# Magnetic pole tester, pen style, with carrying case

## Who needs it
Motor winders, loudspeaker builders and goods inspectors must know which pole of a magnet or live coil faces them. A wrongly fitted magnet often shows only after assembly. They want a pocket tool that answers in a second, and a case for drawer or van.

## What it must do
- Touch the tip to a magnet, operate one control, and read north or south at a glance. Weak fields give no answer.
- Respond to 10 mT or more at the sensing point, which lies at most 1 mm behind the outer tip face.
- Stay on a pocket, in cloth from 0.3 to 2 mm.

## Power
- Batteries sold everywhere, lasting 10 hours of testing (200 three-second tests a day for 60 days).
- No drain at rest; no harm from reversed batteries.
- Changed without tools, with at most 15 N of thumb force.

## Size and mass
- Tool: at most 175 x 30 x 25 mm, and 60 g with batteries.
- Closed case: at most 250 x 120 x 55 mm over everything.
- Room beside the tool for spare batteries and a few small sample magnets.

## Duty
- Dry indoor work, -10 to 50 °C.
- A 50 N thumb press on the control.
- A 1 m fall onto concrete, tool alone or in its closed case.
- Each case catch opens with one finger, at most 20 N.

## Business
- 50,000 sets a year.
- Factory cost at most 6 euros a set, without batteries.

## Design

## What the brief loads

Three cases size the parts.

- **Thumb:** 50 N on the control, which must not reach solder joints as bending.
- **Fall:** 60 g from 1 m brings 0.06 x 9.81 x 1 = 0.6 J. Inside, the cells are the heavy pieces, so whatever stands at either end of them takes the blow.
- **Weak magnets:** the field of a small magnet fades within millimetres, so the tip wall and the gap behind it matter more than the electronics.

## Telling north from south

A compass needle needs no battery, but it must swing freely, and a strong magnet can reverse it. A reed switch closes for either pole. I take a Hall sensor with separate north and south outputs, rated at 5 mT, each driving its own lamp: red for north, green for south.

A push switch in the supply is open at rest, so nothing drains the cells. A MOSFET, which the program leaves out along with the resistors, blocks reversed cells without a diode's voltage drop. Each lamp has 270 ohms in series and draws at most (3 - 1.8) / 270 = 4.4 mA at 3 V.

## Which cells fit a pocket

| Option | At the brief's limits | Result |
|---|---|---|
| Two AA, side by side | 2 x 14.5 = 29 mm before any wall; about 46 g of the 60 | too wide, too heavy |
| One 3 V coin cell | made for well under 1 mA of steady current, while one lamp takes up to 4.4 | voltage sags and the lamps fade |
| Two AAA in line | 156 + 44.5 = 200.5 mm | too long |
| Two AAA side by side | 21 mm wide, 23 g | chosen |

The bay is 21.4 x 11 mm at its inner end and widens by 0.5° of draft toward the mouth. The cells lie head to tail, each against a spring shortened from 8 to 5 mm. With 0.4 mm wire, a 3.6 mm mean coil and five turns, the rate is 79,000 x 0.4⁴ / (8 x 3.6³ x 5) = 1.08 N/mm, so the two push with 6.5 N.

## Getting at the cells

A side door would cut a 45 mm opening in the body along the stretch that the clip presses on. An end cap leaves the tube whole. Its hook rises about 1 mm into a window in the clip's root, and its face is raked by 12°, so the springs draw it in. Pressing the ribbed tab frees it. The cap's shoulder stands 0.4 mm off the body and closes in a fall, which spares the hook.

The ribs stand close to the clip, where the thumb has leverage. To free the hook, it must bend the tab's end by 1.05 mm and overcome rake and friction of 6.5 x (0.21 + 0.3) = 3.3 N, worth another 3.3 x 0.63 = 2.1 mm: 3.1 mm in all. A newton on the middle rib bends the end by 0.33 mm, and on the rear rib by 0.25 mm, which makes 3.1 / 0.33 = 9.4 N and 3.1 / 0.25 = 12.4 N. With the middle rib 6.5 mm farther from the clip, it would take 25 N.

## A straight path for the thumb

The switch has a stroke of only 0.25 mm, too short for a moulded stop to protect it. I support the board instead. A carrier slides in beneath it, with two rails on 7.6 mm centres, just outside the switch's 6 mm body. A 50 N press bends a 6 mm strip of the 1.2 mm board to 6 x (50 x 7.6 / 4) / (6 x 1.2²) = 66 MPa, against about 350 MPa for FR4. From the rails the load goes to the body's floor; each carries 25 N on 1.1 x 6 mm at its top, or 4 MPa, where ABS bears about 40.

## The sensor behind the tip

Behind a closed tip wall of 0.9 mm, with 0.5 mm of air to keep tolerances from pressing the sensor on its leads, the sensor's face would lie 1.4 mm deep, past the brief's 1 mm. The wall therefore has an opening, wider inside, in which the sensor stands 0.2 mm behind the tip face with at least 0.3 mm of air round it. Two ribs beside the sensor stop the board's end over 10.5 mm², so in a tip-first fall the board pushes on the nose, not on the sensor. The nose is glued over the last 4 mm of the body: no screws to buy, and no steel near the sensor.

## A case without a foam tray

Two injection-moulded halves with pins, catches and a foam tray would hold closer sizes, but they mean several pieces and their assembly. The cost aim decides for one blow moulding, made open and flat: base, lid, hinge and catches from one parison. Its double wall cushions a fall, and its inner skin forms the tool's bed. I choose HDPE because plain polypropylene turns brittle near freezing.

The 0.4 mm hinge web makes a half circle of 2.5 mm radius when shut, so its skin strains by 0.4 / (2 x 2.5) = 8 %. The base's lip enters a step in the lid and lines up the halves. A slot beyond each end of the tool's bed takes a spare AAA cell; a tray behind takes magnets. Left loose in a case that is turned over, a magnet could short a cell and heat it. So a foam pad in the lid, 16 mm thick where a cell leaves 16.5 mm, keeps each cell in its slot. Glue holds poorly on HDPE, so the pads are of polyethylene foam and are welded on with hot air. Magnets differ in height, so no pad would suit them all; they lie in the tray in a grip-seal polyethylene bag of 40 x 60 mm, which keeps their metal off the cells. Slots and lid pockets are pressed onto the outer skin, which stiffens both panels.

## Pieces at 50,000 a year

| Piece | Material | Process | What it asks of the shape |
|---|---|---|---|
| Base, lid, hinge web | HDPE | one blow moulding | draft, round corners, lid pockets no deeper than wide |
| Body | ABS | injection, a core from each end and a slide | clip gap open to the sides; gate on the front end, inside the nose |
| Nose, carrier | ABS | injection, two plates | no undercuts |
| Battery cap | ABS | injection, core and two side slides | hook and tab gap open sideways |
| Button | PA6 | injection, two plates | crush ribs along the pull |
| Contact posts, cap contact | brass C260, nickel | progressive stamping | bends of one thickness |
| Battery springs | spring steel, nickel | coiling | closed ends |
| Labels | PET film | die cutting | round corners |
| Board | FR4 | etched, routed, soldered | support under the switch |

Lamps, their 2.5 mm spacers, the Hall sensor, the 6 x 6 x 7 mm switch, the foam pads, the magnets' bag and the cells are bought.

## Closing the tube in order

1. Solder the board complete, with one battery spring on its post. A gauge holds the sensor's face 4.3 mm ahead of the board's end.
2. Slide it into the body from the front, 3.5 mm low, until it meets the pillar; raise it so that lamps and switch stem enter their holes.
3. Push in the carrier, whose 25° ramp finishes the lift.
4. Glue on the nose; its funnelled slots catch the board's end.
5. Stick on the labels and press the button onto the stem.
6. Solder the second spring to the cap contact and snap it into the cap. Load the cells and push the cap home.
7. Weld the foam pads into the lid, then lay the tool and the magnets' bag in the case.

## Check against the brief

| Target | Verdict |
|---|---|
| Tool 175 x 30 x 25 mm | met: 156 x 26.7 x 21.6, over collar and clip |
| 60 g | to be tested; estimate 49 g |
| Case 250 x 120 x 55 mm | met: 222 x 108 x 49, with hinge and catches |
| 10 mT | met: the sensor is rated at 5 mT |
| No answer from weak fields | met: below the sensor's threshold neither lamp lights |
| Sensing within 1 mm of the tip face | to be tested: the sensor's face lies 0.2 mm behind it, so a sensing point halfway through the 1.5 mm package lies 0.2 + 0.75 = 0.95 mm behind. The true depth must be taken from the data sheet, and the sensor's resistance to knocks tested |
| Cloth of 0.3 to 2 mm | to be tested |
| 10 hours | to be tested; about 1,000 mAh at an allowed 10 mA gives 100 h |
| No drain at rest | met: the switch is open |
| Reversed batteries | to be tested |
| Cap released with 15 N | to be tested; estimate 9 N on the middle rib and 12 N on the rear one. Closing takes 2 x 1.08 x 3.4 = 7.3 N against the springs, plus the tab's bending, and is untested. Whether the clip's higher root hinders the thumb there has to be tested too |
| 50 N press | board and rails hold; the switch is to be tested |
| 1 m fall | to be tested |
| Catches, 20 N | to be tested; estimate 12 N |
| Spare batteries and magnets | room met: slots of 80 x 14 mm for cells of 44.5 x 10.5, and a tray of 47 x 22 x 9 mm. A foam pad keeps each cell in its slot, and a bag keeps the magnets' metal off the cells, at the price of three extra pieces. A loose magnet's short stays open, as told below. The pads' welds are to be tested |
| -10 to 50 °C | to be tested |
| 6 euros | not costed: quotes for all pieces must be added up before release; the one-piece case and the glued nose serve it, the foam pads, their welding and the bag work against it |

Other weak spots stay open: a fall on the tip may flatten the plus post's emboss, and a fall on the cap may set the pillar behind the board. If drops show it, the post needs strip thicker than 0.4 mm, and the pillar more than 2.2 mm of depth. The sensor's leads are bent close to its package, and must be clamped there during bending. The blow moulding may come out very thin in its corners, above all in the base's slots, which are 19.5 mm deep but only 14 mm wide, so the first shots must be cut open, and the slots made shallower if the skin fails there. The tool lies loose in its bed. Iron dust can get in round the sensor and bridge its leads, which need a sealing coat. The magnets' bag, which the program leaves out, isn't held down and can leave the tray if the case is turned over. A magnet put back without its bag can leave the tray, and one thinner than about 4 mm could then slip under a pad and short a cell. The tray must therefore get a cover that holds the magnets in, bagged or not.

design.py (build123d, millimetres) builds the pieces and their assembly, and ends with product, the parts list, where each made piece names the folder of its shop programs. Its other words: bodies: what moves as one, the first standing still; joins: how the copies of a body hold; joints: a tree, each at 0 in the pose drawn; after: joints that move first; holds_by: the pair that keeps a setting, or hand, or load; loose: taken away before the rest moves; flexible: thin and springy; stops: copies that meet at the end of a range; order: each copy with the way it comes from, and how far; show: about six seconds of the product at work; comes_out: pulls right out; flexes: a piece that bends as the hinge; limbs: a latch, tab or flap that bends as part of its piece; yearly: how many are made in a year; spec: the ratings, loads, sizes and flows of such a product.

FILE: design.py
import math

from build123d import *


# Case: base, hinge web and lid are one double-walled blow moulding, listed as three pieces so that lid and latches can move
CASE_L, CASE_W, CASE_R, BASE_H, LID_H = 222, 101, 12, 25, 24
SKIN, TACK, BLOW_HOLE = 1.2, 2, 2  # under pockets and slots the two skins are pressed together to TACK
BAND_H, BAND_STEP, HEEL_R, FLOOR_R, BLEND = 4, 0.8, 4, 2, 1
WALL_DRAFT, POCKET_DRAFT = 3, 7
RIM_W, LIP_W, LIP_H, LIP_PLAY = 4.2, 3.6, 2.5, 0.5
# Base: the deck with the pen's channel, three slots, and a T of trough and stem
DECK_Z, LEDGE_Z, PAD_CORNER = 21.5, 15, 5
CHANNEL_Y, CHANNEL_W, CHANNEL_L = -25, 30, 164
SLOT_W, SLOT_L, SLOT_R, END_SLOT_X, MID_SLOT_X = 14, 80, 4.5, 94, 31
BRIDGE_L, BRIDGE_Z = 30, 8
TROUGH_X, TROUGH_Y, TROUGH_L, TROUGH_W, TROUGH_Z = 26.5, 29, 47, 22, 12.5
STEM_Y, STEM_L, SHOULDER_W, SHOULDER_SLOPE = 15, 45, 26, 40
NUB_X, NUB_L, NUB_W = 10, 20, 3.5
VENTS, VENT_D, VENT_DEPTH = [(-62, 17), (13, 12), (67, 12)], 5.5, 0.15
BASE_NEEDLE, LID_NEEDLE, NEEDLE_D, NEEDLE_DEPTH = (58, 29.5), (-54, -31), 1.4, 0.4
# Lid: a well with twelve pockets
LID_WELL, POCKET_L, POCKET_W, POCKET_R = 10, 27, 13.5, 4
POCKET_GRID = (57.5, 32.5, 4, 3)
FOAM_L, FOAM_W, FOAM_T, FOAM_R = 74, 11, 16, 3  # pads that reach into the end slots and keep the spare cells there
# Latches: each flap's root is a spring that lets its bead pass the tooth. The root is long, and the bead stands over a window
LATCH_X, RECESS_W, RECESS_D, RECESS_Z, RECESS_SLOPE = 60.5, 36, 6, 22, 45
LUG_W, LUG_Z, TOOTH_W, TOOTH_H = 20, 14.5, 12, 1.3
FLAP_W, FLAP_L, FLAP_T, FLAP_RIDGE, ROOT_L, ROOT_T, FLAP_POSE, FLAP_SHUT = 30, 14.5, 2, (11.3, 6), 7, 0.6, 55, 102
TOOTH_Y, TOOTH_T, TOOTH_DRAFT, NOTCH_Y, NOTCH_W, NOTCH_H = 1.75, 3, 14, 4.45, 2.5, 1.7
CHEEK, CATCH, BEAD_W, BEAD, BEAD_R = 3, 8.6, 10, (7.1, 7), 0.7
# Hinge: a web pinched from the same parison, which makes a half circle when shut
HINGE_L, HINGE_T, HINGE_DROP, LID_OPEN = 192, 0.4, 2.5, 109

# Pen: x runs from the cap's end to the tip, and z = 0 is its axis
PEN_L, PEN_X, PEN_Z, DRAFT, WALL = 156, -79.5, 21.25, 0.5, 1.2
BODY_X, BODY_W, BODY_H, BODY_R, CROWN = 18.5, 24.5, 14.5, 5, 0.9
CLIP_X, CLIP_ROOT, CLIP_TIP, CLIP_W, CLIP_T, CLIP_Z, CLIP_DROP = 20.5, 8.5, 70, 9.4, 2, 13.2, 2
SPINE_W, SPINE_Z, NIB_X, NIB_RAMP, NIB_R, RIDGE_PITCH, RIDGE_H = 3.2, 9.6, 62, 20, 1.5, 6, 0.7  # under the clip
TUNNEL_W, WINDOW_X, WINDOW_L, WINDOW_W = 7, 23.5, 4, 5
BUTTON_X, BUTTON_D, BUTTON_TOP = 92.5, 6, 10.4
GREEN_X, RED_X, LED_D, LED_H, LED_TOP = 105, 117.5, 3, 5.2, 8.9
LABEL_X, LABEL_L, LABEL_W, LABEL_R, LABEL_Z, LABEL_PLAY, FILM = 99.5, 49, 9.6, 3.5, 6.95, 0.4, 0.2
SIDE_X, SIDE_W, SIDE_R = 47.5, 5.6, 1
DIMPLE_X, DIMPLE_PITCH, DIMPLE_D, DIMPLE_DEPTH = 111, 8, 4.5, 0.4
COLLAR_X, COLLAR_L, COLLAR_T, TAPER_X = 130, 5.8, 1, 137.5
TAPER, TIP = (21.5, 12.5, 2.5), (17.5, 7.6, 1.8)  # width, height, corner
CAP_W, CAP_H, CAP_R, CAP_EDGE = 23.5, 13.2, 5, 4
CAP_L, CAP_WALL, SPIGOT, LEAD_L, LEAD_IN, MOUTH_CHAMFER = 28.7, 2.2, (21.9, 11.6, 4.8), 1.2, 0.5, 0.3
TAB_W, TAB_T, TAB_Z, TAB_R, TAB_FOOT, TAB_ROOT = 9.3, 1.6, 11.9, 5.5, 2, 2.8
TAB_END, HOOK_H, HOOK_RAKE, HOOK_PLAY, TAB_TURN, STOP_X, STOP_END, STOP_T = 26.4, 1.15, 12, 0.4, 5, 9, 15, 1.2
RIB_X, RIB_PITCH, RIB_L, RIB_W, RIB_H = 16.5, 2.2, 6.6, 1.5, 0.4  # close to the clip, where a light press frees the hook
# Inside the pen
BAY_W, BAY_H, BAY_R = 21.4, 11, 4.5  # takes two IEC R03 (AAA) cells of 10.5 x 44.5 side by side
BORE_W, BORE_R, LAP, TIP_WALL, NOSE_RIB_Y = 20.8, 3.2, 4, 0.9, 5.2
BUTT_Y, BUTT_W = 6, 5  # the board's front end bears on these ribs either side of the sensor
PILLAR_Y, PILLAR_W, PILLAR_T = 1.7, 1.2, 2.2  # on the spring's side, clear of the near cell's shoulder: an R03 may be only 9.8 across, with a plus button 0.8 high
GATE_W, GATE_H, GATE_Z, GATE_ROOM = 2.5, 0.8, -6.5, 0.8  # the body's gate, on its front end under the collar
LEDGE_END, LEDGE_W, LEDGE_T, LEDGE_Y, BOARD_PLAY = 116, 2.4, 0.9, 9.9, 0.2
CARRIER_W, RAIL_Y, RAIL_T, RAMP_X, RAMP = 14, 3.8, 1.3, 87, 25
CELL_D, CELL_L, CELL_Y = 10.3, 44.3, 5.3
SPRING_D, SPRING_WIRE, SPRING_L, SPRING_FREE = 4, 0.4, 5, 8
STRIP, BEND_R, PIP_D, PIP_H = 0.4, 0.4, 2, 0.5
LINK_X, LINK_W, LINK_H, LINK_R = 27.3, 19.7, 8.5, 3.6
BARB_W, BARB_L, BARB_R = 4, 0.4, 0.2
BACKING_Y, BACKING_W, BACKING_T = 6.5, 8, 0.9
POST_Z, POST_W, POST_CORNER, TAIL_W, TAIL_L, TAIL_DROP, TAIL_REACH, TAIL_HOLE = 0.8, 5, 0.6, 1.2, 3, 2, 2.8, 1.5
BOARD_Z, BOARD_T, BOARD_W, BOARD_NECK, BOARD_END, BOARD_LIFT = 0, 1.2, 20, 15.8, 151.5, 3.5
SWITCH_W, SWITCH_H, PLUNGER_D, PLUNGER_H, STROKE = 6, 3.5, 3.5, 3.5, 0.25  # a 6 x 6 x 7 tactile switch
BUTTON_GAP, BUTTON_PLAY, LED_PLAY, SPACER_D = 0.7, 0.5, 0.4, 4.5
SOCKET_D, SOCKET_MOUTH, SOCKET_LEAD, GRIP_D, GRIP_RIB = 3.7, 4, 0.6, 3.2, 0.6
SENSOR, SENSOR_SINK, SENSOR_PLAY, SENSOR_PITCH, SENSOR_PINS_X, LED_PITCH = (1.5, 5.2, 3.6), 0.2, 0.3, 1.27, 149, 2.54

POST_X = LINK_X + STRIP + PIP_H + CELL_L + SPRING_L
BOARD_X, BOARD_TOP = POST_X + STRIP, BOARD_Z + BOARD_T
BAY_END, BODY_END, SHOULDER_X = BOARD_X - BOARD_PLAY, COLLAR_X + LAP, BODY_X - HOOK_PLAY
BUTTON_Z, SPACER_H = BOARD_TOP + SWITCH_H + BUTTON_GAP, LED_TOP - LED_H - BOARD_TOP
SENSOR_X = PEN_L - SENSOR_SINK
TOP_HOLES = ((BUTTON_X, BUTTON_D + 2 * BUTTON_PLAY), *((x, LED_D + 2 * LED_PLAY) for x in (GREEN_X, RED_X)))
BOARD_SIDE = [(BOARD_X, BOARD_W / 2), (RED_X, BOARD_W / 2), (BOARD_END, BOARD_NECK / 2)]
BOARD_OUTLINE = [(x, -y) for x, y in BOARD_SIDE] + BOARD_SIDE[::-1]
POST_PINS = [(POST_X + STRIP / 2 + TAIL_REACH, y) for y in (-CELL_Y, CELL_Y)]
LED_PINS = [(x, y) for x in (RED_X, GREEN_X) for y in (LED_PITCH / 2, -LED_PITCH / 2)]
SENSOR_PINS = [(SENSOR_PINS_X, (1.5 - k) * SENSOR_PITCH) for k in range(4)]
HINGE_W, LID_POSE, FLAP_TURN = math.pi * HINGE_DROP, 180 - LID_OPEN, FLAP_SHUT - FLAP_POSE
HINGE_ROOT = Pos(0, CASE_W / 2, BASE_H - HINGE_DROP)
FLAP_ROOTS = [Pos(x, CASE_W / 2, LID_H - ROOT_T / 2) for x in (-LATCH_X, LATCH_X)]
BORE_FLOOR = Pos(BAY_END, 0, -BAY_H / 2) * Rot(0, DRAFT, 0)
UP = (Align.CENTER, Align.CENTER, Align.MIN)


def slope(angle):
    return math.tan(math.radians(angle))


def plug(x, y, length, width, corner, z0, z1, edge, grow=0, taper=POCKET_DRAFT):
    """A block with round corners that narrows from z0 to a rounded end at z1, grown all round by grow."""
    with BuildPart() as block:
        with BuildSketch():
            RectangleRounded(length + 2 * grow, width + 2 * grow, corner + grow)
        extrude(amount=abs(z1 - z0) + grow, taper=taper)
        if edge + grow > 0:
            fillet(block.faces().sort_by(Axis.Z)[-1].edges(), edge + grow)
    return Pos(x, y, z0) * Rot(180 * (z1 < z0), 0, 0) * block.part


def inset(by, z0, z1, edge, grow, taper):
    """A plug that follows the case's outline, set in by so much."""
    return plug(0, 0, CASE_L - 2 * by, CASE_W - 2 * by, CASE_R - by, z0, z1, edge, grow, taper)


def recess(x, skin):
    """A latch's recess in the base's front wall, under a sloping roof."""
    roof = Plane((0, -CASE_W / 2, RECESS_Z), z_dir=Vector(0, 0, 1).rotate(Axis.X, -RECESS_SLOPE))
    return plug(x, -CASE_W / 2, RECESS_W, 2 * RECESS_D, 4, 0, BASE_H, 0, skin, 1).split(roof.offset(skin), Keep.BOTTOM)


def tub(height, skin, recesses=()):
    """The outside of a case half, less skin: a band at the rim over drafted walls."""
    with BuildPart() as half:
        add(inset(BAND_STEP, height - BAND_H / 2, 0, HEEL_R, -skin, WALL_DRAFT))
        for x in recesses:
            add(recess(x, skin), mode=Mode.SUBTRACT)
            if not skin:
                fillet(half.edges(Select.NEW), BLEND)
        add(inset(skin, height - skin, height - BAND_H + skin / 2, 0, 0, 0))
    return half.part


def openings(half, z):
    """The edges of the openings in the flat faces at one height."""
    return [e for f in half.faces().filter_by(Plane.XY) if abs(f.center().Z - z) < 1e-4 for w in f.inner_wires() for e in w.edges()]


def foot(skin):
    """The radius at a pocket's floor; on the air's side the two skins meet in a corner."""
    return -skin if skin else FLOOR_R


def nest(skin):
    """The recess in the base's deck, seen from below: the pen's channel with three slots behind it."""
    with BuildPart() as recess:
        with BuildSketch() as plan:
            with Locations((0, -CHANNEL_Y)):
                Rectangle(2 * END_SLOT_X + SLOT_W, CHANNEL_W)
            with Locations((-END_SLOT_X, 0), (-MID_SLOT_X, 0), (END_SLOT_X, 0)):
                Rectangle(SLOT_W, SLOT_L)
            chamfer([v for v in plan.vertices() if abs(v.X) == END_SLOT_X - SLOT_W / 2 and v.Y > 0], PAD_CORNER)
            fillet(plan.vertices(), SLOT_R)
            if skin:
                offset(amount=skin)
        extrude(amount=DECK_Z - TACK + skin, taper=POCKET_DRAFT + skin / 2)
        if not skin:
            fillet(recess.faces().sort_by(Axis.Z)[-1].edges(), FLOOR_R)
    return Pos(0, 0, DECK_Z) * Rot(180, 0, 0) * recess.part


def base_form(skin=0):
    """The base as a solid; with skin, the air space in it."""
    front, bed, low = -CASE_W / 2, PEN_Z - BODY_H / 2, SKIN
    thin = 0.8 * skin  # the skin stretches over what stands proud
    with BuildPart() as base:
        add(tub(BASE_H, skin, (-LATCH_X, LATCH_X)))
        add(inset(RIM_W, BASE_H - BAND_H / 2, BASE_H + LIP_H - skin / 3, BLEND + skin / 3, -thin, WALL_DRAFT))
        for x in (-LATCH_X, LATCH_X):
            add(plug(x, front + 5.1, LUG_W - skin / 2, 10, 2 + skin / 2, BASE_H - BAND_H / 2, LUG_Z, 0.5, -thin, 1))
            if not skin:  # the tooth is a fold of the skin, between the lug's front and the notch
                add(plug(x, front + TOOTH_Y, TOOTH_W, TOOTH_T, 1.4, LUG_Z + 0.5, LUG_Z - TOOTH_H, 1, taper=TOOTH_DRAFT))
            add(plug(x, front + NOTCH_Y, TOOTH_W, NOTCH_W, 1, LUG_Z, LUG_Z + NOTCH_H, 0.7, skin), mode=Mode.SUBTRACT)  # room for the flap's bead
        add([inset(RIM_W + LIP_W, BASE_H + LIP_H, DECK_Z, 0, skin, POCKET_DRAFT), nest(skin),
             plug(TROUGH_X, TROUGH_Y, TROUGH_L, TROUGH_W, SLOT_R, DECK_Z, TROUGH_Z, 3, skin)], mode=Mode.SUBTRACT)
        if not skin:
            fillet(openings(base, BASE_H + LIP_H) + openings(base, DECK_Z), BLEND)
        add([plug(0, CHANNEL_Y + 1, 2 * END_SLOT_X - SLOT_W, CHANNEL_W + 9, 3, low, LEDGE_Z, 1.5, -thin, WALL_DRAFT),  # the channel's floor
             plug(NUB_X, SLOT_L / 2 + 1, NUB_L, 2 * NUB_W + 2, 2.5, TROUGH_Z - 2, DECK_Z - 0.5 - skin / 3, BLEND + skin / 3, -thin, 5),
             *[plug(x, 0, 2 * SLOT_W - 1, BRIDGE_L, 4.5, low, BRIDGE_Z, FLOOR_R, -skin, 20) for x in (-END_SLOT_X, END_SLOT_X)]])
        add([plug(0, CHANNEL_Y, CHANNEL_L, BODY_W, SLOT_R, LEDGE_Z, bed, 0.9, skin),  # the pen's bed
             plug(PEN_X + COLLAR_X + COLLAR_L / 2, CHANNEL_Y, 2 * COLLAR_L, CAP_W, 4, LEDGE_Z, bed - 1.5, BLEND, skin),  # room for its collar
             plug(MID_SLOT_X, 4, SHOULDER_W, 52, 8, DECK_Z + 1, LEDGE_Z + 0.5, BLEND, skin, SHOULDER_SLOPE),
             plug(MID_SLOT_X, STEM_Y, SLOT_W, STEM_L, SLOT_R + skin / 2, DECK_Z - 1, TACK, foot(skin), skin, POCKET_DRAFT + skin / 2)], mode=Mode.SUBTRACT)
        if not skin:
            with Locations(*[(*at, DECK_Z) for at in VENTS]):
                Cylinder(VENT_D / 2, 2 * VENT_DEPTH, mode=Mode.SUBTRACT)
            with Locations((*BASE_NEEDLE, DECK_Z)):
                Cylinder(NEEDLE_D / 2, 2 * NEEDLE_DEPTH, mode=Mode.SUBTRACT)
    return base.part


def lid_form(skin=0):
    """The lid as a solid, open side up; with skin, the air space in it."""
    step, floor = LID_H - LIP_H - LIP_PLAY, LID_H - LID_WELL
    with BuildPart() as lid:
        add(tub(LID_H, skin))
        add([inset(RIM_W - LIP_PLAY, LID_H, step, 0, skin, POCKET_DRAFT), inset(RIM_W + LIP_W, step, floor, 0, skin, POCKET_DRAFT)], mode=Mode.SUBTRACT)
        with GridLocations(*POCKET_GRID):
            add(plug(0, 0, POCKET_L, POCKET_W, POCKET_R + skin / 2, floor, TACK, foot(skin), skin, 9 + skin / 2), mode=Mode.SUBTRACT)
        if not skin:
            fillet(openings(lid, step) + openings(lid, floor), BLEND)
            with Locations((*LID_NEEDLE, floor)):
                Cylinder(NEEDLE_D / 2, 2 * NEEDLE_DEPTH, mode=Mode.SUBTRACT)
    return lid.part


def fold(length, angle):
    """Where a web ends that starts along y and curls evenly toward z."""
    chord = 2 * length / math.radians(angle) * math.sin(math.radians(angle / 2)) if angle else length
    return Rot(angle / 2, 0, 0) * Pos(0, chord, 0) * Rot(angle / 2, 0, 0)


def pivot(length, start, end):
    """The point about which a web's end turns between two angles."""
    a, b = fold(length, start).position, fold(length, end).position
    return Pos((a + b) / 2 + Vector(1, 0, 0).cross(b - a) / (2 * slope((end - start) / 2)))


def web(width, length, thickness, angle):
    """A living hinge, curled by angle."""
    with BuildPart() as hinge:
        with BuildSketch(Plane.YZ):
            with BuildLine():
                JernArc((0, 0), (1, 0), length / math.radians(angle), angle) if angle else Line((0, 0), (length, 0))
            trace(line_width=thickness)
        extrude(amount=width / 2, both=True)
    return hinge.part


def flap_window():
    """The way through a flap for the blade that moulds its bead's underside."""
    return plug(0, CATCH - 1, BEAD_W + 1, 3.2, 0.5, -FLAP_T, BEAD[1], 0, taper=2)


def flap():
    """A latch, lying along y as moulded: a wedge with a pocket for the lug, and a bead that snaps behind the lug's tooth."""
    (reach, rise), (bead_y, bead_z), half = FLAP_RIDGE, BEAD, ROOT_T / 2
    with BuildPart() as latch:
        with BuildSketch(Plane.YZ) as side:
            Polygon((0, -half), (2, -FLAP_T / 2), (FLAP_L, -FLAP_T / 2), (FLAP_L, FLAP_T / 2), (reach + 0.8, 1.6), (reach, rise + 0.8), (0, half), align=None)
            fillet([v for v in side.vertices() if v.X > CATCH], 0.7)
        extrude(amount=FLAP_W / 2, both=True)
        with BuildSketch(Plane.YZ):
            Polygon((0, half), (CATCH, half), (CATCH + 0.3, rise), (0, rise), align=None)
        extrude(amount=FLAP_W / 2 - CHEEK, both=True, mode=Mode.SUBTRACT)
        add(flap_window(), mode=Mode.SUBTRACT)
        with BuildSketch(Plane.YZ):  # the bead
            with BuildLine():
                Polyline((bead_y, bead_z + BEAD_R), (reach - 1.3, bead_z + 0.3), (reach + 0.1, rise - 0.7), (CATCH + 0.3, rise - 0.7), (bead_y, bead_z - BEAD_R))
                ThreePointArc((bead_y, bead_z - BEAD_R), (bead_y - BEAD_R, bead_z), (bead_y, bead_z + BEAD_R))
            make_face()
        extrude(amount=BEAD_W / 2, both=True)
    return latch.part


def lid_place(angle):
    """Where the lid stands when the hinge is folded by angle from flat."""
    return HINGE_ROOT * fold(HINGE_W, angle) * Pos(0, CASE_W / 2, HINGE_DROP - LID_H)


def lid_with_flaps(angle):
    """The lid as a solid, with its two latches on their roots."""
    with BuildPart() as lid:
        add(lid_form())
        with Locations(*FLAP_ROOTS):
            add([web(FLAP_W, ROOT_L, ROOT_T, angle), fold(ROOT_L, angle) * flap()])
    return lid.part


def hollow(form, air, height):
    """A case half: the skin round the air space, with the blow pin's hole in its rim at +x."""
    with BuildPart() as half:
        add(form)
        add(air, mode=Mode.SUBTRACT)
        with Locations((CASE_L / 2, 0, height - HINGE_DROP)):
            Cylinder(BLOW_HOLE / 2, 3 * SKIN, rotation=(0, 90, 0), mode=Mode.SUBTRACT)
    return half.part


def make_base():
    return hollow(base_form(), base_form(SKIN), BASE_H)


def make_lid(angle=FLAP_POSE):
    return hollow(lid_with_flaps(angle), lid_form(SKIN), LID_H)


def hinge_place(angle):
    """The middle of the hinge web."""
    return HINGE_ROOT * fold(HINGE_W / 2, angle / 2)


def make_hinge(angle=LID_POSE):
    with BuildPart() as hinge:
        add(fold(HINGE_W / 2, angle / 2).inverse() * web(HINGE_L, HINGE_W, HINGE_T, angle))
    return hinge.part


def make_foam_pad():
    with BuildPart() as pad:
        with BuildSketch():
            RectangleRounded(FOAM_W, FOAM_L, FOAM_R)
        extrude(amount=FOAM_T)
    return pad.part


def section(width, height, corner, crown=CROWN):
    """The pen's outline across its axis: crowned above and below, with round corners."""
    y, z = width / 2, height / 2
    with BuildSketch() as outline:
        with BuildLine():
            ThreePointArc((y, z - crown), (0, z), (-y, z - crown))
            Line((-y, z - crown), (-y, crown - z))
            ThreePointArc((-y, crown - z), (0, -z), (y, crown - z))
            Line((y, crown - z), (y, z - crown))
        make_face()
        fillet(outline.vertices(), corner)
    return outline.sketch


def drafted(x0, x1, width, height, corner, edge=0):
    """A bar along the pen that narrows by the draft from x0 to x1, where it has these sizes."""
    flare = abs(x1 - x0) * slope(DRAFT)
    return Rot(0, 90, 0) * plug(0, 0, height + 2 * flare, width + 2 * flare, corner + flare, x0, x1, edge, taper=DRAFT)


def cone(x0, x1, width, height, corner, step):
    """A lead-in along the pen that narrows by step a side from x0 to x1, where it has these sizes."""
    return Rot(0, 90, 0) * plug(0, 0, height + 2 * step, width + 2 * step, corner + step, x0, x1, 0, taper=math.degrees(math.atan(step / abs(x1 - x0))))

def bay():
    """The cells' room, with a chamfered mouth and a pillar at its far end that stops the board."""
    flare = (BAY_END - BODY_X - 2 * MOUTH_CHAMFER) * slope(DRAFT)
    with BuildPart() as room:
        add(drafted(BODY_X, BAY_END, BAY_W, BAY_H, BAY_R))
        add(cone(BODY_X, BODY_X + 2 * MOUTH_CHAMFER, BAY_W + 2 * flare - 0.05, BAY_H + 2 * flare - 0.05, BAY_R + flare, MOUTH_CHAMFER))
        with Locations((BAY_END, PILLAR_Y)):
            Box(2 * PILLAR_T, PILLAR_W, BODY_H, mode=Mode.SUBTRACT)
    return room.part


def bore():
    """The board's room, with two ledges that the board's edges are raised against."""
    flare = (LEDGE_END - BAY_END) * slope(DRAFT)
    with BuildPart() as room:
        add(drafted(BODY_END, BAY_END, BORE_W, BAY_H, BORE_R))
        with Locations((0, 0, BOARD_TOP + BOARD_PLAY / 2 + flare + LEDGE_T / 2)), GridLocations(0, 2 * LEDGE_Y, 1, 2):
            add(drafted(BAY_END, LEDGE_END, LEDGE_W, LEDGE_T, 0.2), mode=Mode.SUBTRACT)
    return room.part


def tunnel():
    """The room for the cap's hook in the clip's root."""
    height = CLIP_Z - WALL - BODY_H / 2 - 0.1
    return Pos(0, 0, CLIP_Z - WALL - height / 2) * drafted(CLIP_X, WINDOW_X + WINDOW_L, TUNNEL_W, height, 0.3)

def clip():
    """The pocket clip on its root. A spine stiffens it, and its nib dips between two ridges of the body, so that even thin cloth lifts it."""
    root_end, under, tip_z, crown = CLIP_X + CLIP_ROOT, CLIP_Z - CLIP_T, CLIP_Z - CLIP_DROP, BODY_H / 2
    mouth = crown + (CLIP_TIP - NIB_X) * slope(NIB_RAMP)
    with BuildPart() as gap:
        with BuildSketch():
            with BuildLine():
                Polyline((root_end, under), (root_end, 0), (CLIP_TIP + 1, 0), (CLIP_TIP + 1, under - CLIP_DROP + 0.2))
                TangentArc((root_end, under), (CLIP_TIP + 1, under - CLIP_DROP + 0.2), tangent=(1, -0.015))
            make_face()
        extrude(amount=CLIP_W / 2, dir=(0, 0, 1), taper=1)
        mirror(about=Plane.XY.offset(CLIP_W / 2))
    with BuildPart() as arm:
        with BuildSketch(Plane.XZ):
            with BuildLine():
                TangentArc((CLIP_X, CLIP_Z), (CLIP_TIP, tip_z), tangent=(1, 0))
                Polyline((CLIP_TIP, tip_z), (CLIP_TIP, mouth), (NIB_X, crown), (CLIP_X, crown - 0.5), (CLIP_X, CLIP_Z))
            make_face()
        extrude(amount=CLIP_W / 2, both=True)
        with BuildSketch():
            Polygon((0, -CLIP_W), (CLIP_TIP - 13, -CLIP_W), (CLIP_TIP, -1.8), (CLIP_TIP, 1.8), (CLIP_TIP - 13, CLIP_W), (0, CLIP_W), align=None)
        extrude(amount=CLIP_Z + 1, mode=Mode.INTERSECT)
        add(Pos(0, CLIP_W / 2, 0) * Rot(90, 0, 0) * gap.part, mode=Mode.SUBTRACT)
        with BuildSketch(Plane.XZ) as spine:
            Polygon((root_end - 0.5, SPINE_Z - 1.5), (root_end + 2, SPINE_Z), (NIB_X - 4, SPINE_Z), (NIB_X, crown), (CLIP_TIP, mouth), (root_end - 0.5, under + 1), align=None)
            fillet(spine.vertices().sort_by(Axis.Y)[0], NIB_R)
            for way in (-1, 1):
                with Locations((NIB_X + way * RIDGE_PITCH / 2, crown + RIDGE_H)):
                    Polygon(*[(0, 0), (-way * 1.5, -1), (way * 3.5, -1)][::way], align=None)
            fillet([v for v in spine.vertices() if abs(v.Y - crown - RIDGE_H) < 1e-4], 0.8)
        extrude(amount=SPINE_W / 2, both=True)
    return arm.part


def make_body():
    with BuildPart() as body:
        with BuildSketch(Plane.YZ.offset(BODY_X)):
            add(section(BODY_W, BODY_H, BODY_R))
        extrude(amount=BODY_END - BODY_X)
        add(clip())
        add([bay(), bore(), tunnel()], mode=Mode.SUBTRACT)
        with BuildSketch(Plane.XY.offset(CLIP_Z)):  # the window's draft matches the hook's rake
            with Locations((WINDOW_X + WINDOW_L / 2, 0)):
                Rectangle(WINDOW_L, WINDOW_W)
        extrude(amount=-WALL - 0.2, taper=HOOK_RAKE, mode=Mode.SUBTRACT)
        with BuildSketch(Plane.XY.offset(LABEL_Z)):
            with Locations((LABEL_X, 0)):
                RectangleRounded(LABEL_L + LABEL_PLAY, LABEL_W + LABEL_PLAY, LABEL_R)
        extrude(amount=1, mode=Mode.SUBTRACT)
        with BuildSketch():
            for x, hole in TOP_HOLES:
                with Locations((x, 0)):
                    Circle(hole / 2)
        extrude(amount=BODY_H, mode=Mode.SUBTRACT)
        with BuildSketch(Plane.XZ.offset(BODY_W / 2 - FILM)):
            with Locations((SIDE_X, 0)):
                RectangleRounded(LABEL_L + LABEL_PLAY, SIDE_W + LABEL_PLAY, SIDE_R)
        extrude(amount=1, mode=Mode.SUBTRACT)
        for side in (Plane.XZ, -Plane.XZ):
            with BuildSketch(side.offset(BODY_W / 2 - DIMPLE_DEPTH)):
                with Locations((DIMPLE_X * side.x_dir.X, 0)), GridLocations(DIMPLE_PITCH, 0, 4, 1):
                    Circle(DIMPLE_D / 2)
            extrude(amount=1, mode=Mode.SUBTRACT)
    return body.part


def lofted(*rows):
    """A solid through sections (x, width, height, corner, crown), straight between them."""
    with BuildPart() as solid:
        for x, *sizes in rows:
            with BuildSketch(Plane.YZ.offset(x)):
                add(section(*sizes))
        loft(ruled=True)
    return solid.part


def nose_form():
    width, height, corner = BODY_W + 2 * COLLAR_T, BODY_H + 2 * COLLAR_T, BODY_R + COLLAR_T
    return lofted((COLLAR_X, width + 0.2, height + 0.2, corner, CROWN), (COLLAR_X + COLLAR_L, width, height, corner, CROWN), (TAPER_X, *TAPER, 0.3), (PEN_L, *TIP, 0.1))


def nose_room():
    """The socket for the body and the room behind the tip, with two slotted ribs for the board and two that stop its end."""
    start, end, slot = TAPER_X - WALL, PEN_L - TIP_WALL, (2 * NOSE_RIB_Y + 2.6, BOARD_T + BOARD_PLAY, 0.1)
    with BuildPart() as room:
        add(lofted((BODY_END, BAY_W + 0.8, BAY_H + 1.2, BAY_R, 0.3), (start, TAPER[0] - 2.2, TAPER[1] - 2.2, 2, 0.3), (end, TIP[0] - 2, TIP[1] - 2, 0.8, 0.1)))
        with Locations((0, -NOSE_RIB_Y), (0, NOSE_RIB_Y)):
            add(drafted(end, start, 0.9, BODY_H, 0.2), mode=Mode.SUBTRACT)
        with Locations((0, 0, BOARD_Z + BOARD_T / 2)):
            add([drafted(BODY_END, BOARD_END, *slot), cone(start, start + 4, *slot, 1.8)])
        with Locations((0, 0, BOARD_Z + BOARD_T / 2)), GridLocations(0, 2 * BUTT_Y, 1, 2):
            add(drafted(end, BOARD_END, BUTT_W, BOARD_T, 0.2), mode=Mode.SUBTRACT)
        add(cone(end - 0.1, PEN_L + 0.1, SENSOR[1] + 2 * SENSOR_PLAY, SENSOR[2] + 2 * SENSOR_PLAY, 0.3, 0.4))  # the sensor's opening, wider inside to clear its leads
        add(lofted((COLLAR_X, BODY_W + 0.35, BODY_H + 0.35, BODY_R + 0.15), (BODY_END, BODY_W + 0.2, BODY_H + 0.2, BODY_R + 0.1)))
        with Locations((0, 0, GATE_Z)):  # a pocket in the shoulder clears the vestige of the body's gate
            add(drafted(BODY_END, BODY_END + GATE_ROOM, 2 * GATE_W, 2 * GATE_H, 0.3))
    return room.part


def make_nose():
    with BuildPart() as nose:
        add(nose_form())
        add(nose_room(), mode=Mode.SUBTRACT)
    return nose.part


def make_carrier():  # slides in under the raised board; its rails take the thumb's force from the switch to the body's floor
    middle, length = (BOARD_X + BODY_END) / 2, BODY_END - BOARD_X
    with BuildPart() as carrier:
        with Locations((0, -RAIL_Y), (0, RAIL_Y)):
            add(plug(middle, 0, length - 1, RAIL_T, 0.5, 0.3 - BAY_H / 2, BOARD_Z, 0, taper=1))
        split(bisect_by=Plane((RAMP_X, 0, BOARD_Z), z_dir=Vector(0, 0, 1).rotate(Axis.Y, -RAMP)), keep=Keep.BOTTOM)
        add(BORE_FLOOR * plug(middle - BAY_END, 0, length, CARRIER_W, 2, 0, WALL, 0, taper=1))
    return carrier.part


def cap_room():
    """The cap's hollow, with a seat for the contact's ends, a rib that backs it under each cell, and a lead-in for its barbs."""
    with BuildPart() as room:
        add(drafted(LINK_X, CAP_WALL, LINK_W - 1.7, LINK_H - 0.4, LINK_R - 0.2, 1.5))
        with Locations((0, -BACKING_Y), (0, BACKING_Y)):
            add(drafted(0, LINK_X, BACKING_W, BACKING_T, 0.3), mode=Mode.SUBTRACT)
        add(drafted(CAP_L, LINK_X, LINK_W + 0.2, LINK_H + 0.2, LINK_R + 0.1))
        add(cone(CAP_L, CAP_L - 0.7, LINK_W - 0.8, LINK_H + 0.1, LINK_R, BARB_L))
    return room.part


def make_cap():
    under, top = TAB_Z - TAB_T, TAB_Z + HOOK_H
    with BuildPart() as tab:
        with BuildSketch(Plane.XZ) as side:
            Polygon((0, TAB_FOOT), (TAB_R, TAB_FOOT), (TAB_R, CAP_H / 2), (TAB_ROOT, CAP_H / 2), (TAB_ROOT, under - 0.1),
                    (TAB_END, under + 0.1), (TAB_END, TAB_Z - 0.3), (TAB_END - 2, TAB_Z), (0.4, TAB_Z), align=None)
            for corner, radius in (((0, TAB_Z), TAB_R), ((TAB_ROOT, under), 2.6), ((TAB_ROOT, CAP_H / 2), 0.9)):
                fillet(side.vertices().sort_by_distance(corner)[0], radius)
        extrude(amount=TAB_W, both=True)
        with BuildSketch(Plane.XY.offset(TAB_FOOT)):
            with Locations((CLIP_X - 2 * HOOK_PLAY, 0)):
                Rectangle(2 * CLIP_X, TAB_W, align=(Align.MAX, Align.CENTER))
                Rectangle(2 * CLIP_ROOT, TUNNEL_W - 0.3)
        extrude(amount=TAB_Z, taper=1, mode=Mode.INTERSECT)
    with BuildPart() as cap:
        with BuildSketch(Plane.YZ):  # the head, whose shoulder stops against the body's end
            RectangleRounded(CAP_W, CAP_H, CAP_R)
        extrude(amount=SHOULDER_X)
        fillet(cap.faces().sort_by(Axis.X)[0].edges(), CAP_EDGE)
        add(drafted(SHOULDER_X, CAP_L, *SPIGOT))
        chamfer(cap.faces().sort_by(Axis.X)[-1].edges(), LEAD_IN, LEAD_L, reference=cap.faces().sort_by(Axis.X)[-1])
        add(tab.part)
        with BuildSketch(Plane.XZ):  # the hook, raked so that the cells' springs draw it into the window
            heel, crest = ((WINDOW_X + (CLIP_Z - z) * slope(HOOK_RAKE), z) for z in (under + 0.5, top))
            Polygon(heel, (TAB_END, under + 0.5), (TAB_END, TAB_Z - 0.3), (crest[0] + 0.5, top), crest, align=None)
        extrude(amount=WINDOW_W / 2 - 0.5, both=True)
        with BuildSketch(Plane.XZ):  # a fin that stops the pressed tab
            Polygon((STOP_X, CAP_H / 2), (STOP_END, CAP_H / 2), (STOP_END, under - 1.2), (STOP_X, under - 0.7), align=None)
        extrude(amount=STOP_T / 2, both=True)
        with Locations((RIB_X, 0)), GridLocations(RIB_PITCH, 0, 3, 1):
            add(plug(0, 0, RIB_W, RIB_L, 0.7, TAB_Z - 0.1, TAB_Z + RIB_H, 0.3))
        add(cap_room(), mode=Mode.SUBTRACT)
        with Locations((LINK_X - 0.05, 0)):  # windows for the contact's barbs, in the middle of the long walls, which give
            Box(1.1, BARB_W + 0.4, CAP_H, mode=Mode.SUBTRACT)
    return cap.part


def make_button():
    with BuildPart() as button:
        with BuildSketch():
            Circle(BUTTON_D / 2)
        extrude(amount=BUTTON_TOP - BUTTON_Z, taper=1)
        fillet(button.edges().sort_by(Axis.Z)[-1], 2)
        with BuildSketch():  # three crush ribs grip the switch's 3.5 stem
            Circle(SOCKET_D / 2)
            with PolarLocations(GRIP_D / 2, 3):
                Rectangle(GRIP_RIB, GRIP_RIB, rotation=-45, align=Align.MIN, mode=Mode.SUBTRACT)
        extrude(amount=PLUNGER_H - BUTTON_GAP, mode=Mode.SUBTRACT)
        Cone(SOCKET_MOUTH / 2, GRIP_D / 2 - 0.05, SOCKET_LEAD, align=UP, mode=Mode.SUBTRACT)
    return button.part


def make_label():
    with BuildPart() as label:
        with BuildSketch():
            RectangleRounded(LABEL_L, LABEL_W, LABEL_R)
            for x, hole in TOP_HOLES:
                with Locations((x - LABEL_X, 0)):
                    Circle((hole + LABEL_PLAY) / 2, mode=Mode.SUBTRACT)
        extrude(amount=FILM)
    return label.part


def make_side_label():
    with BuildPart() as label:
        with BuildSketch():
            RectangleRounded(LABEL_L, SIDE_W, SIDE_R)
        extrude(amount=FILM)
    return label.part


def pip():
    """An emboss that a cell's plus button bears on, or that seats a spring."""
    with BuildPart() as emboss:
        Cone(PIP_D / 2 + PIP_H, PIP_D / 2, PIP_H, align=UP)
    return emboss.part


def make_link():  # joins the two cells in series
    with BuildPart() as link:
        with BuildSketch():
            RectangleRounded(LINK_H, LINK_W, LINK_R)
            RectangleRounded(LINK_H + 2 * BARB_L, BARB_W, BARB_R)
        extrude(amount=STRIP)
        with Locations((0, -CELL_Y), (0, CELL_Y)):
            add(Pos(0, 0, STRIP) * pip())
            add(pip(), mode=Mode.SUBTRACT)
    return link.part


def make_post():  # its emboss is backed by the board's edge, its tail soldered through it
    top, middle = TAIL_L + BEND_R + STRIP, (STRIP - TAIL_REACH) / 2
    with BuildPart() as post:
        with BuildSketch():
            RectangleRounded(POST_W, POST_W, POST_CORNER)
        extrude(amount=STRIP)
        with BuildSketch(Plane.YZ):
            with Locations((top, middle)):
                RectangleRounded(2 * top, TAIL_REACH + STRIP, BEND_R + STRIP, align=(Align.MAX, Align.CENTER))
            with Locations((top - STRIP, middle)):
                RectangleRounded(2 * top, TAIL_REACH - STRIP, BEND_R, align=(Align.MAX, Align.CENTER), mode=Mode.SUBTRACT)
            with Locations((-TAIL_DROP, 0)):
                Rectangle(3 * top, 3 * top, align=(Align.MAX, Align.CENTER), mode=Mode.SUBTRACT)
        extrude(amount=TAIL_W / 2, both=True)
        add(Pos(0, 0, STRIP) * pip())
        add(pip(), mode=Mode.SUBTRACT)
    return post.part


def make_spring():  # a coil at its fitted length
    with BuildPart() as spring:
        Cylinder(SPRING_D / 2, SPRING_L, align=UP)
        Cylinder(SPRING_D / 2 - SPRING_WIRE, SPRING_L, align=UP, mode=Mode.SUBTRACT)
    return spring.part


def make_board():
    with BuildPart() as board:
        with BuildSketch():
            Polygon(*BOARD_OUTLINE, align=None)
            for holes, size in ((POST_PINS, TAIL_HOLE), (LED_PINS, 0.9), (SENSOR_PINS, 0.65)):
                with Locations(*holes):
                    Circle(size / 2, mode=Mode.SUBTRACT)
        extrude(amount=BOARD_T)
    return board.part


def make_led():
    with BuildPart() as led:
        Cylinder(LED_D / 2, LED_H, align=UP)
        fillet(led.edges().sort_by(Axis.Z)[-1], LED_D / 2 - 0.05)
        Cylinder(LED_D / 2 + 0.4, 1, align=UP)
        with BuildSketch():
            with GridLocations(0, LED_PITCH, 1, 2):
                Rectangle(0.5, 0.5)
        extrude(amount=-SPACER_H - BOARD_T - 1.2)
    return led.part


def make_spacer():  # sets a lamp's height
    with BuildPart() as spacer:
        Cylinder(SPACER_D / 2, SPACER_H, align=UP)
        with GridLocations(0, LED_PITCH, 1, 2):
            Cylinder(0.4, SPACER_H, align=UP, mode=Mode.SUBTRACT)
    return spacer.part


def make_sensor():  # its face is at x = 0, its four leads bent back and up through the board
    back, low = SENSOR_PINS_X - SENSOR_X, -SENSOR[2] / 2 - 0.55
    with BuildPart() as sensor:
        Box(*SENSOR, align=(Align.MAX, Align.CENTER, Align.CENTER))
        for _, y in SENSOR_PINS:
            with BuildSketch(Plane.XZ.offset(y)):
                with BuildLine():
                    FilletPolyline((-SENSOR[0] / 2, 0), (-SENSOR[0] / 2, low), (back, low), (back, BOARD_TOP + 0.6), radius=0.4)
                trace(line_width=0.3)
            extrude(amount=0.2, both=True)
    return sensor.part


def make_switch():
    with BuildPart() as switch:
        Box(SWITCH_W, SWITCH_W, SWITCH_H, align=UP)
        with Locations((0, 0, SWITCH_H - 2 * STROKE)):
            Cylinder(PLUNGER_D / 2 + 0.05, SWITCH_H, align=UP, mode=Mode.SUBTRACT)
        with GridLocations(SWITCH_W + 1, 4.5, 2, 2):
            Box(2, 0.7, 0.3, align=UP)
    return switch.part


def make_plunger():
    with BuildPart() as plunger:
        Cylinder(PLUNGER_D / 2, PLUNGER_H + STROKE, align=UP)
    return plunger.part


def make_cell():  # IEC R03 (AAA)
    with BuildPart() as cell:
        Cylinder(CELL_D / 2, CELL_L - 1.2, align=UP)
        chamfer(cell.edges().filter_by(GeomType.CIRCLE), 0.4)
        Cylinder(1.85, CELL_L, align=UP)
    return cell.part


def pen(x=0, y=0, z=0):
    """A point of the pen as it lies in the case."""
    return [PEN_X + x, CHANNEL_Y + y, PEN_Z + z]


if __name__ == "__main__":
    forward, backward = Rot(0, 90, 0), Rot(0, -90, 0)
    led, spacer, post, spring, cell, foam = make_led(), make_spacer(), make_post(), make_spring(), make_cell(), make_foam_pad()
    assembly = Compound(children=[
        Location() * make_base(),  # Base-1
        lid_place(LID_POSE) * make_lid(),  # Lid-1
        hinge_place(LID_POSE) * make_hinge(),  # Hinge web-1
        *[lid_place(LID_POSE) * Pos(x, 0, LID_H - LID_WELL) * foam for x in (-END_SLOT_X, END_SLOT_X)],  # Foam pad
        Pos(pen()) * make_body(),  # Body-1
        Pos(pen()) * make_nose(),  # Nose-1
        Pos(pen()) * make_carrier(),  # Board carrier-1
        Pos(pen()) * make_cap(),  # Battery cap-1
        Pos(pen(BUTTON_X, 0, BUTTON_Z)) * make_button(),  # Button-1
        Pos(pen(LABEL_X, 0, LABEL_Z)) * make_label(),  # Top label-1
        Pos(pen(SIDE_X, FILM - BODY_W / 2)) * Rot(90, 0, 0) * make_side_label(),  # Side label-1
        Pos(pen(0, 0, BOARD_Z)) * make_board(),  # Circuit board-1
        Pos(pen(RED_X, 0, LED_TOP - LED_H)) * led,  # Red LED-1
        Pos(pen(GREEN_X, 0, LED_TOP - LED_H)) * led,  # Green LED-1
        *[Pos(pen(x, 0, BOARD_TOP)) * spacer for x in (RED_X, GREEN_X)],  # LED spacer
        Pos(pen(SENSOR_X)) * make_sensor(),  # Hall sensor-1
        Pos(pen(BUTTON_X, 0, BOARD_TOP)) * make_switch(),  # Switch-1
        Pos(pen(BUTTON_X, 0, BOARD_TOP + SWITCH_H - STROKE)) * make_plunger(),  # Switch plunger-1
        *[Pos(pen(BOARD_X, y, POST_Z)) * backward * Rot(0, 0, -90) * post for y in (-CELL_Y, CELL_Y)],  # Contact post
        Pos(pen(LINK_X)) * forward * make_link(),  # Cap contact-1
        Pos(pen(POST_X, CELL_Y, POST_Z)) * backward * spring,  # Battery spring-1
        Pos(pen(LINK_X + STRIP, -CELL_Y)) * forward * spring,  # Battery spring-2
        Pos(pen(POST_X - SPRING_L, CELL_Y)) * backward * cell,  # Cell-1
        Pos(pen(LINK_X + STRIP + SPRING_L, -CELL_Y)) * forward * cell,  # Cell-2
    ])

ABOVE, BELOW, AHEAD, BEHIND = [0, 0, 1], [0, 0, -1], [1, 0, 0], [-1, 0, 0]
ON_BOARD = ["Red LED-1", "Green LED-1", "Hall sensor-1", "Switch-1", "Contact post-1", "Contact post-2"]
HINGE_AT = (HINGE_ROOT * pivot(HINGE_W, LID_POSE, 180)).position
FLAPS_AT = [(root * pivot(ROOT_L, FLAP_POSE, FLAP_SHUT)).position for root in FLAP_ROOTS]
SPACERS = ["LED spacer-1", "LED spacer-2"]
SWITCH = "tactile switch 6 x 6 x 7, 1.6 N, 12 V 50 mA"

product = {
    "name": "Magnetic pole tester pen in its case",
    "yearly": 50000,

    "pieces": {
        "Base": {"folder": "base", "material": "HDPE", "finish": "#2b2b2d plastic"},
        "Lid": {"folder": "lid", "material": "HDPE", "finish": "#2b2b2d plastic"},
        "Hinge web": {"folder": "hinge_web", "material": "HDPE", "finish": "#2b2b2d plastic", "flexible": True},
        "Body": {"folder": "body", "material": "ABS", "finish": "#ff7a2a plastic"},
        "Nose": {"folder": "nose", "material": "ABS", "finish": "black plastic"},
        "Board carrier": {"folder": "board_carrier", "material": "ABS", "finish": "black plastic"},
        "Battery cap": {"folder": "battery_cap", "material": "ABS", "finish": "black plastic"},
        "Button": {"folder": "button", "material": "PA6", "finish": "#e8281e plastic"},
        "Top label": {"folder": "top_label", "material": "PET", "finish": "white plastic"},
        "Side label": {"folder": "side_label", "material": "PET", "finish": "black plastic"},
        "Circuit board": {"folder": "circuit_board", "material": "FR4", "finish": "green paint"},
        "Contact post": {"folder": "contact_post", "material": "brass C260", "finish": "nickel"},
        "Cap contact": {"folder": "cap_contact", "material": "brass C260", "finish": "nickel"},
        "Battery spring": {"folder": "battery_spring", "material": "spring steel", "finish": "nickel"},
        "Red LED": {"bought": "red low-current LED lamp 3 mm, 1.8 V at 2 mA", "finish": "#d01818 plastic", "material": "epoxy", "grams": 0.1},
        "Green LED": {"bought": "green low-current LED lamp 3 mm, 1.9 V at 2 mA", "finish": "#3aa860 plastic", "material": "epoxy", "grams": 0.1},
        "LED spacer": {"bought": "LED spacer for 3 mm lamps, 4.5 x 2.5", "finish": "black plastic", "material": "PA6", "grams": 0.04},
        "Hall sensor": {"bought": "Hall sensor IC, north and south outputs, 5 mT, 1.8 to 5.5 V, TO-94", "finish": "black plastic", "material": "epoxy", "grams": 0.1},
        "Switch": {"bought": SWITCH, "finish": "steel", "grams": 0.25},
        "Switch plunger": {"bought": SWITCH, "finish": "black plastic", "grams": 0.05},
        "Cell": {"bought": "CELL AAA", "finish": "steel", "grams": 11.5},
        "Foam pad": {"bought": "polyethylene foam pad 74 x 11 x 16", "finish": "black plastic", "material": "HDPE", "grams": 0.4},
    },

    "bodies": {
        "case": ["Base-1", "Hinge web-1"],
        "lid": ["Lid-1", "Foam pad-1", "Foam pad-2"],
        "pen": ["Body-1", "Nose-1", "Board carrier-1", "Top label-1", "Side label-1", "Circuit board-1", *ON_BOARD, *SPACERS, "Battery spring-1"],
        "far cell": ["Cell-1"],
        "near cell": ["Cell-2"],
        "button": ["Button-1", "Switch plunger-1"],
        "cap": ["Battery cap-1", "Cap contact-1", "Battery spring-2"],
    },
    "joins": [
        ["Hinge web-1", "Base-1", "weld"], ["Hinge web-1", "Lid-1", "weld"],  # fused in the mould's pinch, with no welding after it
        ["Nose-1", "Body-1", "glue"], ["Top label-1", "Body-1", "glue"], ["Side label-1", "Body-1", "glue"],
        ["Foam pad-1", "Lid-1", "weld"], ["Foam pad-2", "Lid-1", "weld"],
        *[[part, "Circuit board-1", "solder"] for part in ON_BOARD],
        ["Battery spring-1", "Contact post-2", "solder"], ["Battery spring-2", "Cap contact-1", "solder"],
        ["Cap contact-1", "Battery cap-1", "snap"], ["Button-1", "Switch plunger-1", "press"],
    ],
    "joints": [
        {"name": "lid", "type": "hinge", "on": "case", "moves": "lid", "at": list(HINGE_AT), "axis": AHEAD, "range": [-LID_POSE, LID_OPEN], "flexes": "Hinge web-1",
         "after": {"pen": 0}, "holds_by": "hand"},
        {"name": "pen", "type": "slide", "on": "case", "moves": "pen", "at": pen(PEN_L / 2), "axis": ABOVE, "range": [0, 40], "loose": True},
        {"name": "button", "type": "slide", "on": "pen", "moves": "button", "at": pen(BUTTON_X, 0, BUTTON_Z), "axis": BELOW, "range": [0, STROKE]},
        {"name": "cap", "type": "slide", "on": "pen", "moves": "cap", "at": pen(BODY_X), "axis": BEHIND, "range": [0, 65], "comes_out": True,
         "after": {"pen": 40, "tab": TAB_TURN}, "holds_by": ["tab", "Body-1"]},  # it goes HOOK_PLAY further in to latch, and the two springs lengthen as it leaves
        *[{"name": name, "type": "slide", "on": "pen", "moves": name, "at": pen(BAY_END, y), "axis": BEHIND, "range": [0, 62], "comes_out": True,
           "after": {"pen": 40, "tab": TAB_TURN, "cap": 65}} for name, y in (("far cell", CELL_Y), ("near cell", -CELL_Y))],
    ],
    "limbs": [
        {"name": "tab", "of": "Battery cap-1", "box": [[TAB_R, -TAB_W, TAB_Z - TAB_T - 0.4], [CLIP_X + CLIP_ROOT, TAB_W, CLIP_Z]], "at": pen(TAB_R, 0, TAB_Z - TAB_T / 2), "axis": [0, 1, 0], "range": [0, TAB_TURN]},  # it bends along its whole arch, until it lies on the cap's own fin
        *[{"name": name, "of": "Lid-1", "box": [[at.X - FLAP_W, at.Y - ROOT_T, 0], [at.X + FLAP_W, CASE_W, CASE_W]], "at": list((lid_place(LID_POSE) * Pos(at)).position), "axis": AHEAD,
           "range": [-FLAP_POSE, FLAP_TURN], "holds_by": ["Lid-1", "Base-1"]} for name, at in zip(("left latch", "right latch"), FLAPS_AT)],  # the root gives as the bead passes the tooth
    ],
    "stops": [
        {"joint": "lid", "at": LID_OPEN, "between": ["Lid-1", "Base-1"]},
        {"joint": "button", "at": STROKE, "between": ["Switch plunger-1", "Switch-1"]},
    ],
    "order": [
        {"group": "board", "steps": [
            {"put": ["Circuit board-1"]},
            {"put": ["Switch-1", "Switch plunger-1"], "from": ABOVE, "travel": 10},
            {"put": SPACERS, "from": ABOVE, "travel": 10},
            {"put": ["Red LED-1", "Green LED-1", "Contact post-1", "Contact post-2"], "from": ABOVE, "travel": 10},
            {"put": ["Hall sensor-1"], "from": BELOW, "travel": 10},
            {"put": ["Battery spring-1"], "from": BEHIND, "travel": 10}]},
        {"group": "cap", "steps": [
            {"group": "contact", "steps": [{"put": ["Cap contact-1"]}, {"put": ["Battery spring-2"], "from": AHEAD, "travel": 10}]},
            {"put": ["Battery cap-1"]},
            {"put": ["@contact"], "from": AHEAD, "travel": 10}]},
        {"group": "pen", "steps": [
            {"put": ["Body-1"]},
            {"put": ["@board"], "path": [[0, 0, -BOARD_LIFT], [75, 0, 0]]},
            {"put": ["Board carrier-1"], "from": [1, 0, -slope(DRAFT)], "travel": 80},
            {"put": ["Nose-1"], "from": AHEAD, "travel": 30},
            {"put": ["Top label-1"], "from": ABOVE, "travel": 10},
            {"put": ["Side label-1"], "from": [0, -1, 0], "travel": 10},
            {"put": ["Button-1"], "from": ABOVE, "travel": 10},
            {"put": ["Cell-1"], "from": BEHIND, "travel": 65},
            {"put": ["Cell-2"], "from": BEHIND, "travel": 65},
            {"put": ["@cap"], "from": BEHIND, "travel": 20}]},
        {"put": ["Base-1"]},
        {"put": ["Hinge web-1"], "from": [0, 1, 0], "travel": 20},
        {"put": ["Lid-1"], "from": [0, 0.3, 1], "travel": 30},
        {"put": ["Foam pad-1", "Foam pad-2"], "from": [0, -1, slope(90 - LID_POSE)], "travel": 30},
        {"put": ["@pen"], "from": ABOVE, "travel": 40},
    ],
    "show": [
        {"move": {"pen": 40}, "seconds": 1},
        {"move": {"button": STROKE}, "seconds": 0.3},
        {"light": True, "seconds": 1},
        {"move": {"button": 0}, "light": False, "seconds": 0.3},
        {"move": {"pen": 0}, "seconds": 1},
        {"move": {"lid": LID_OPEN}, "seconds": 1.6},
        {"move": {"left latch": FLAP_TURN, "right latch": FLAP_TURN}, "seconds": 0.8},
    ],
    "spec": {"volts": 3, "run_hours": 10, "work": [{"drive": "button", "by": "finger", "out": "button", "travel": STROKE, "newtons": 1.6}],
             "loads": [{"on": "Button-1", "newtons": 50, "way": BELOW, "at": pen(BUTTON_X, 0, BUTTON_TOP)}]},
}
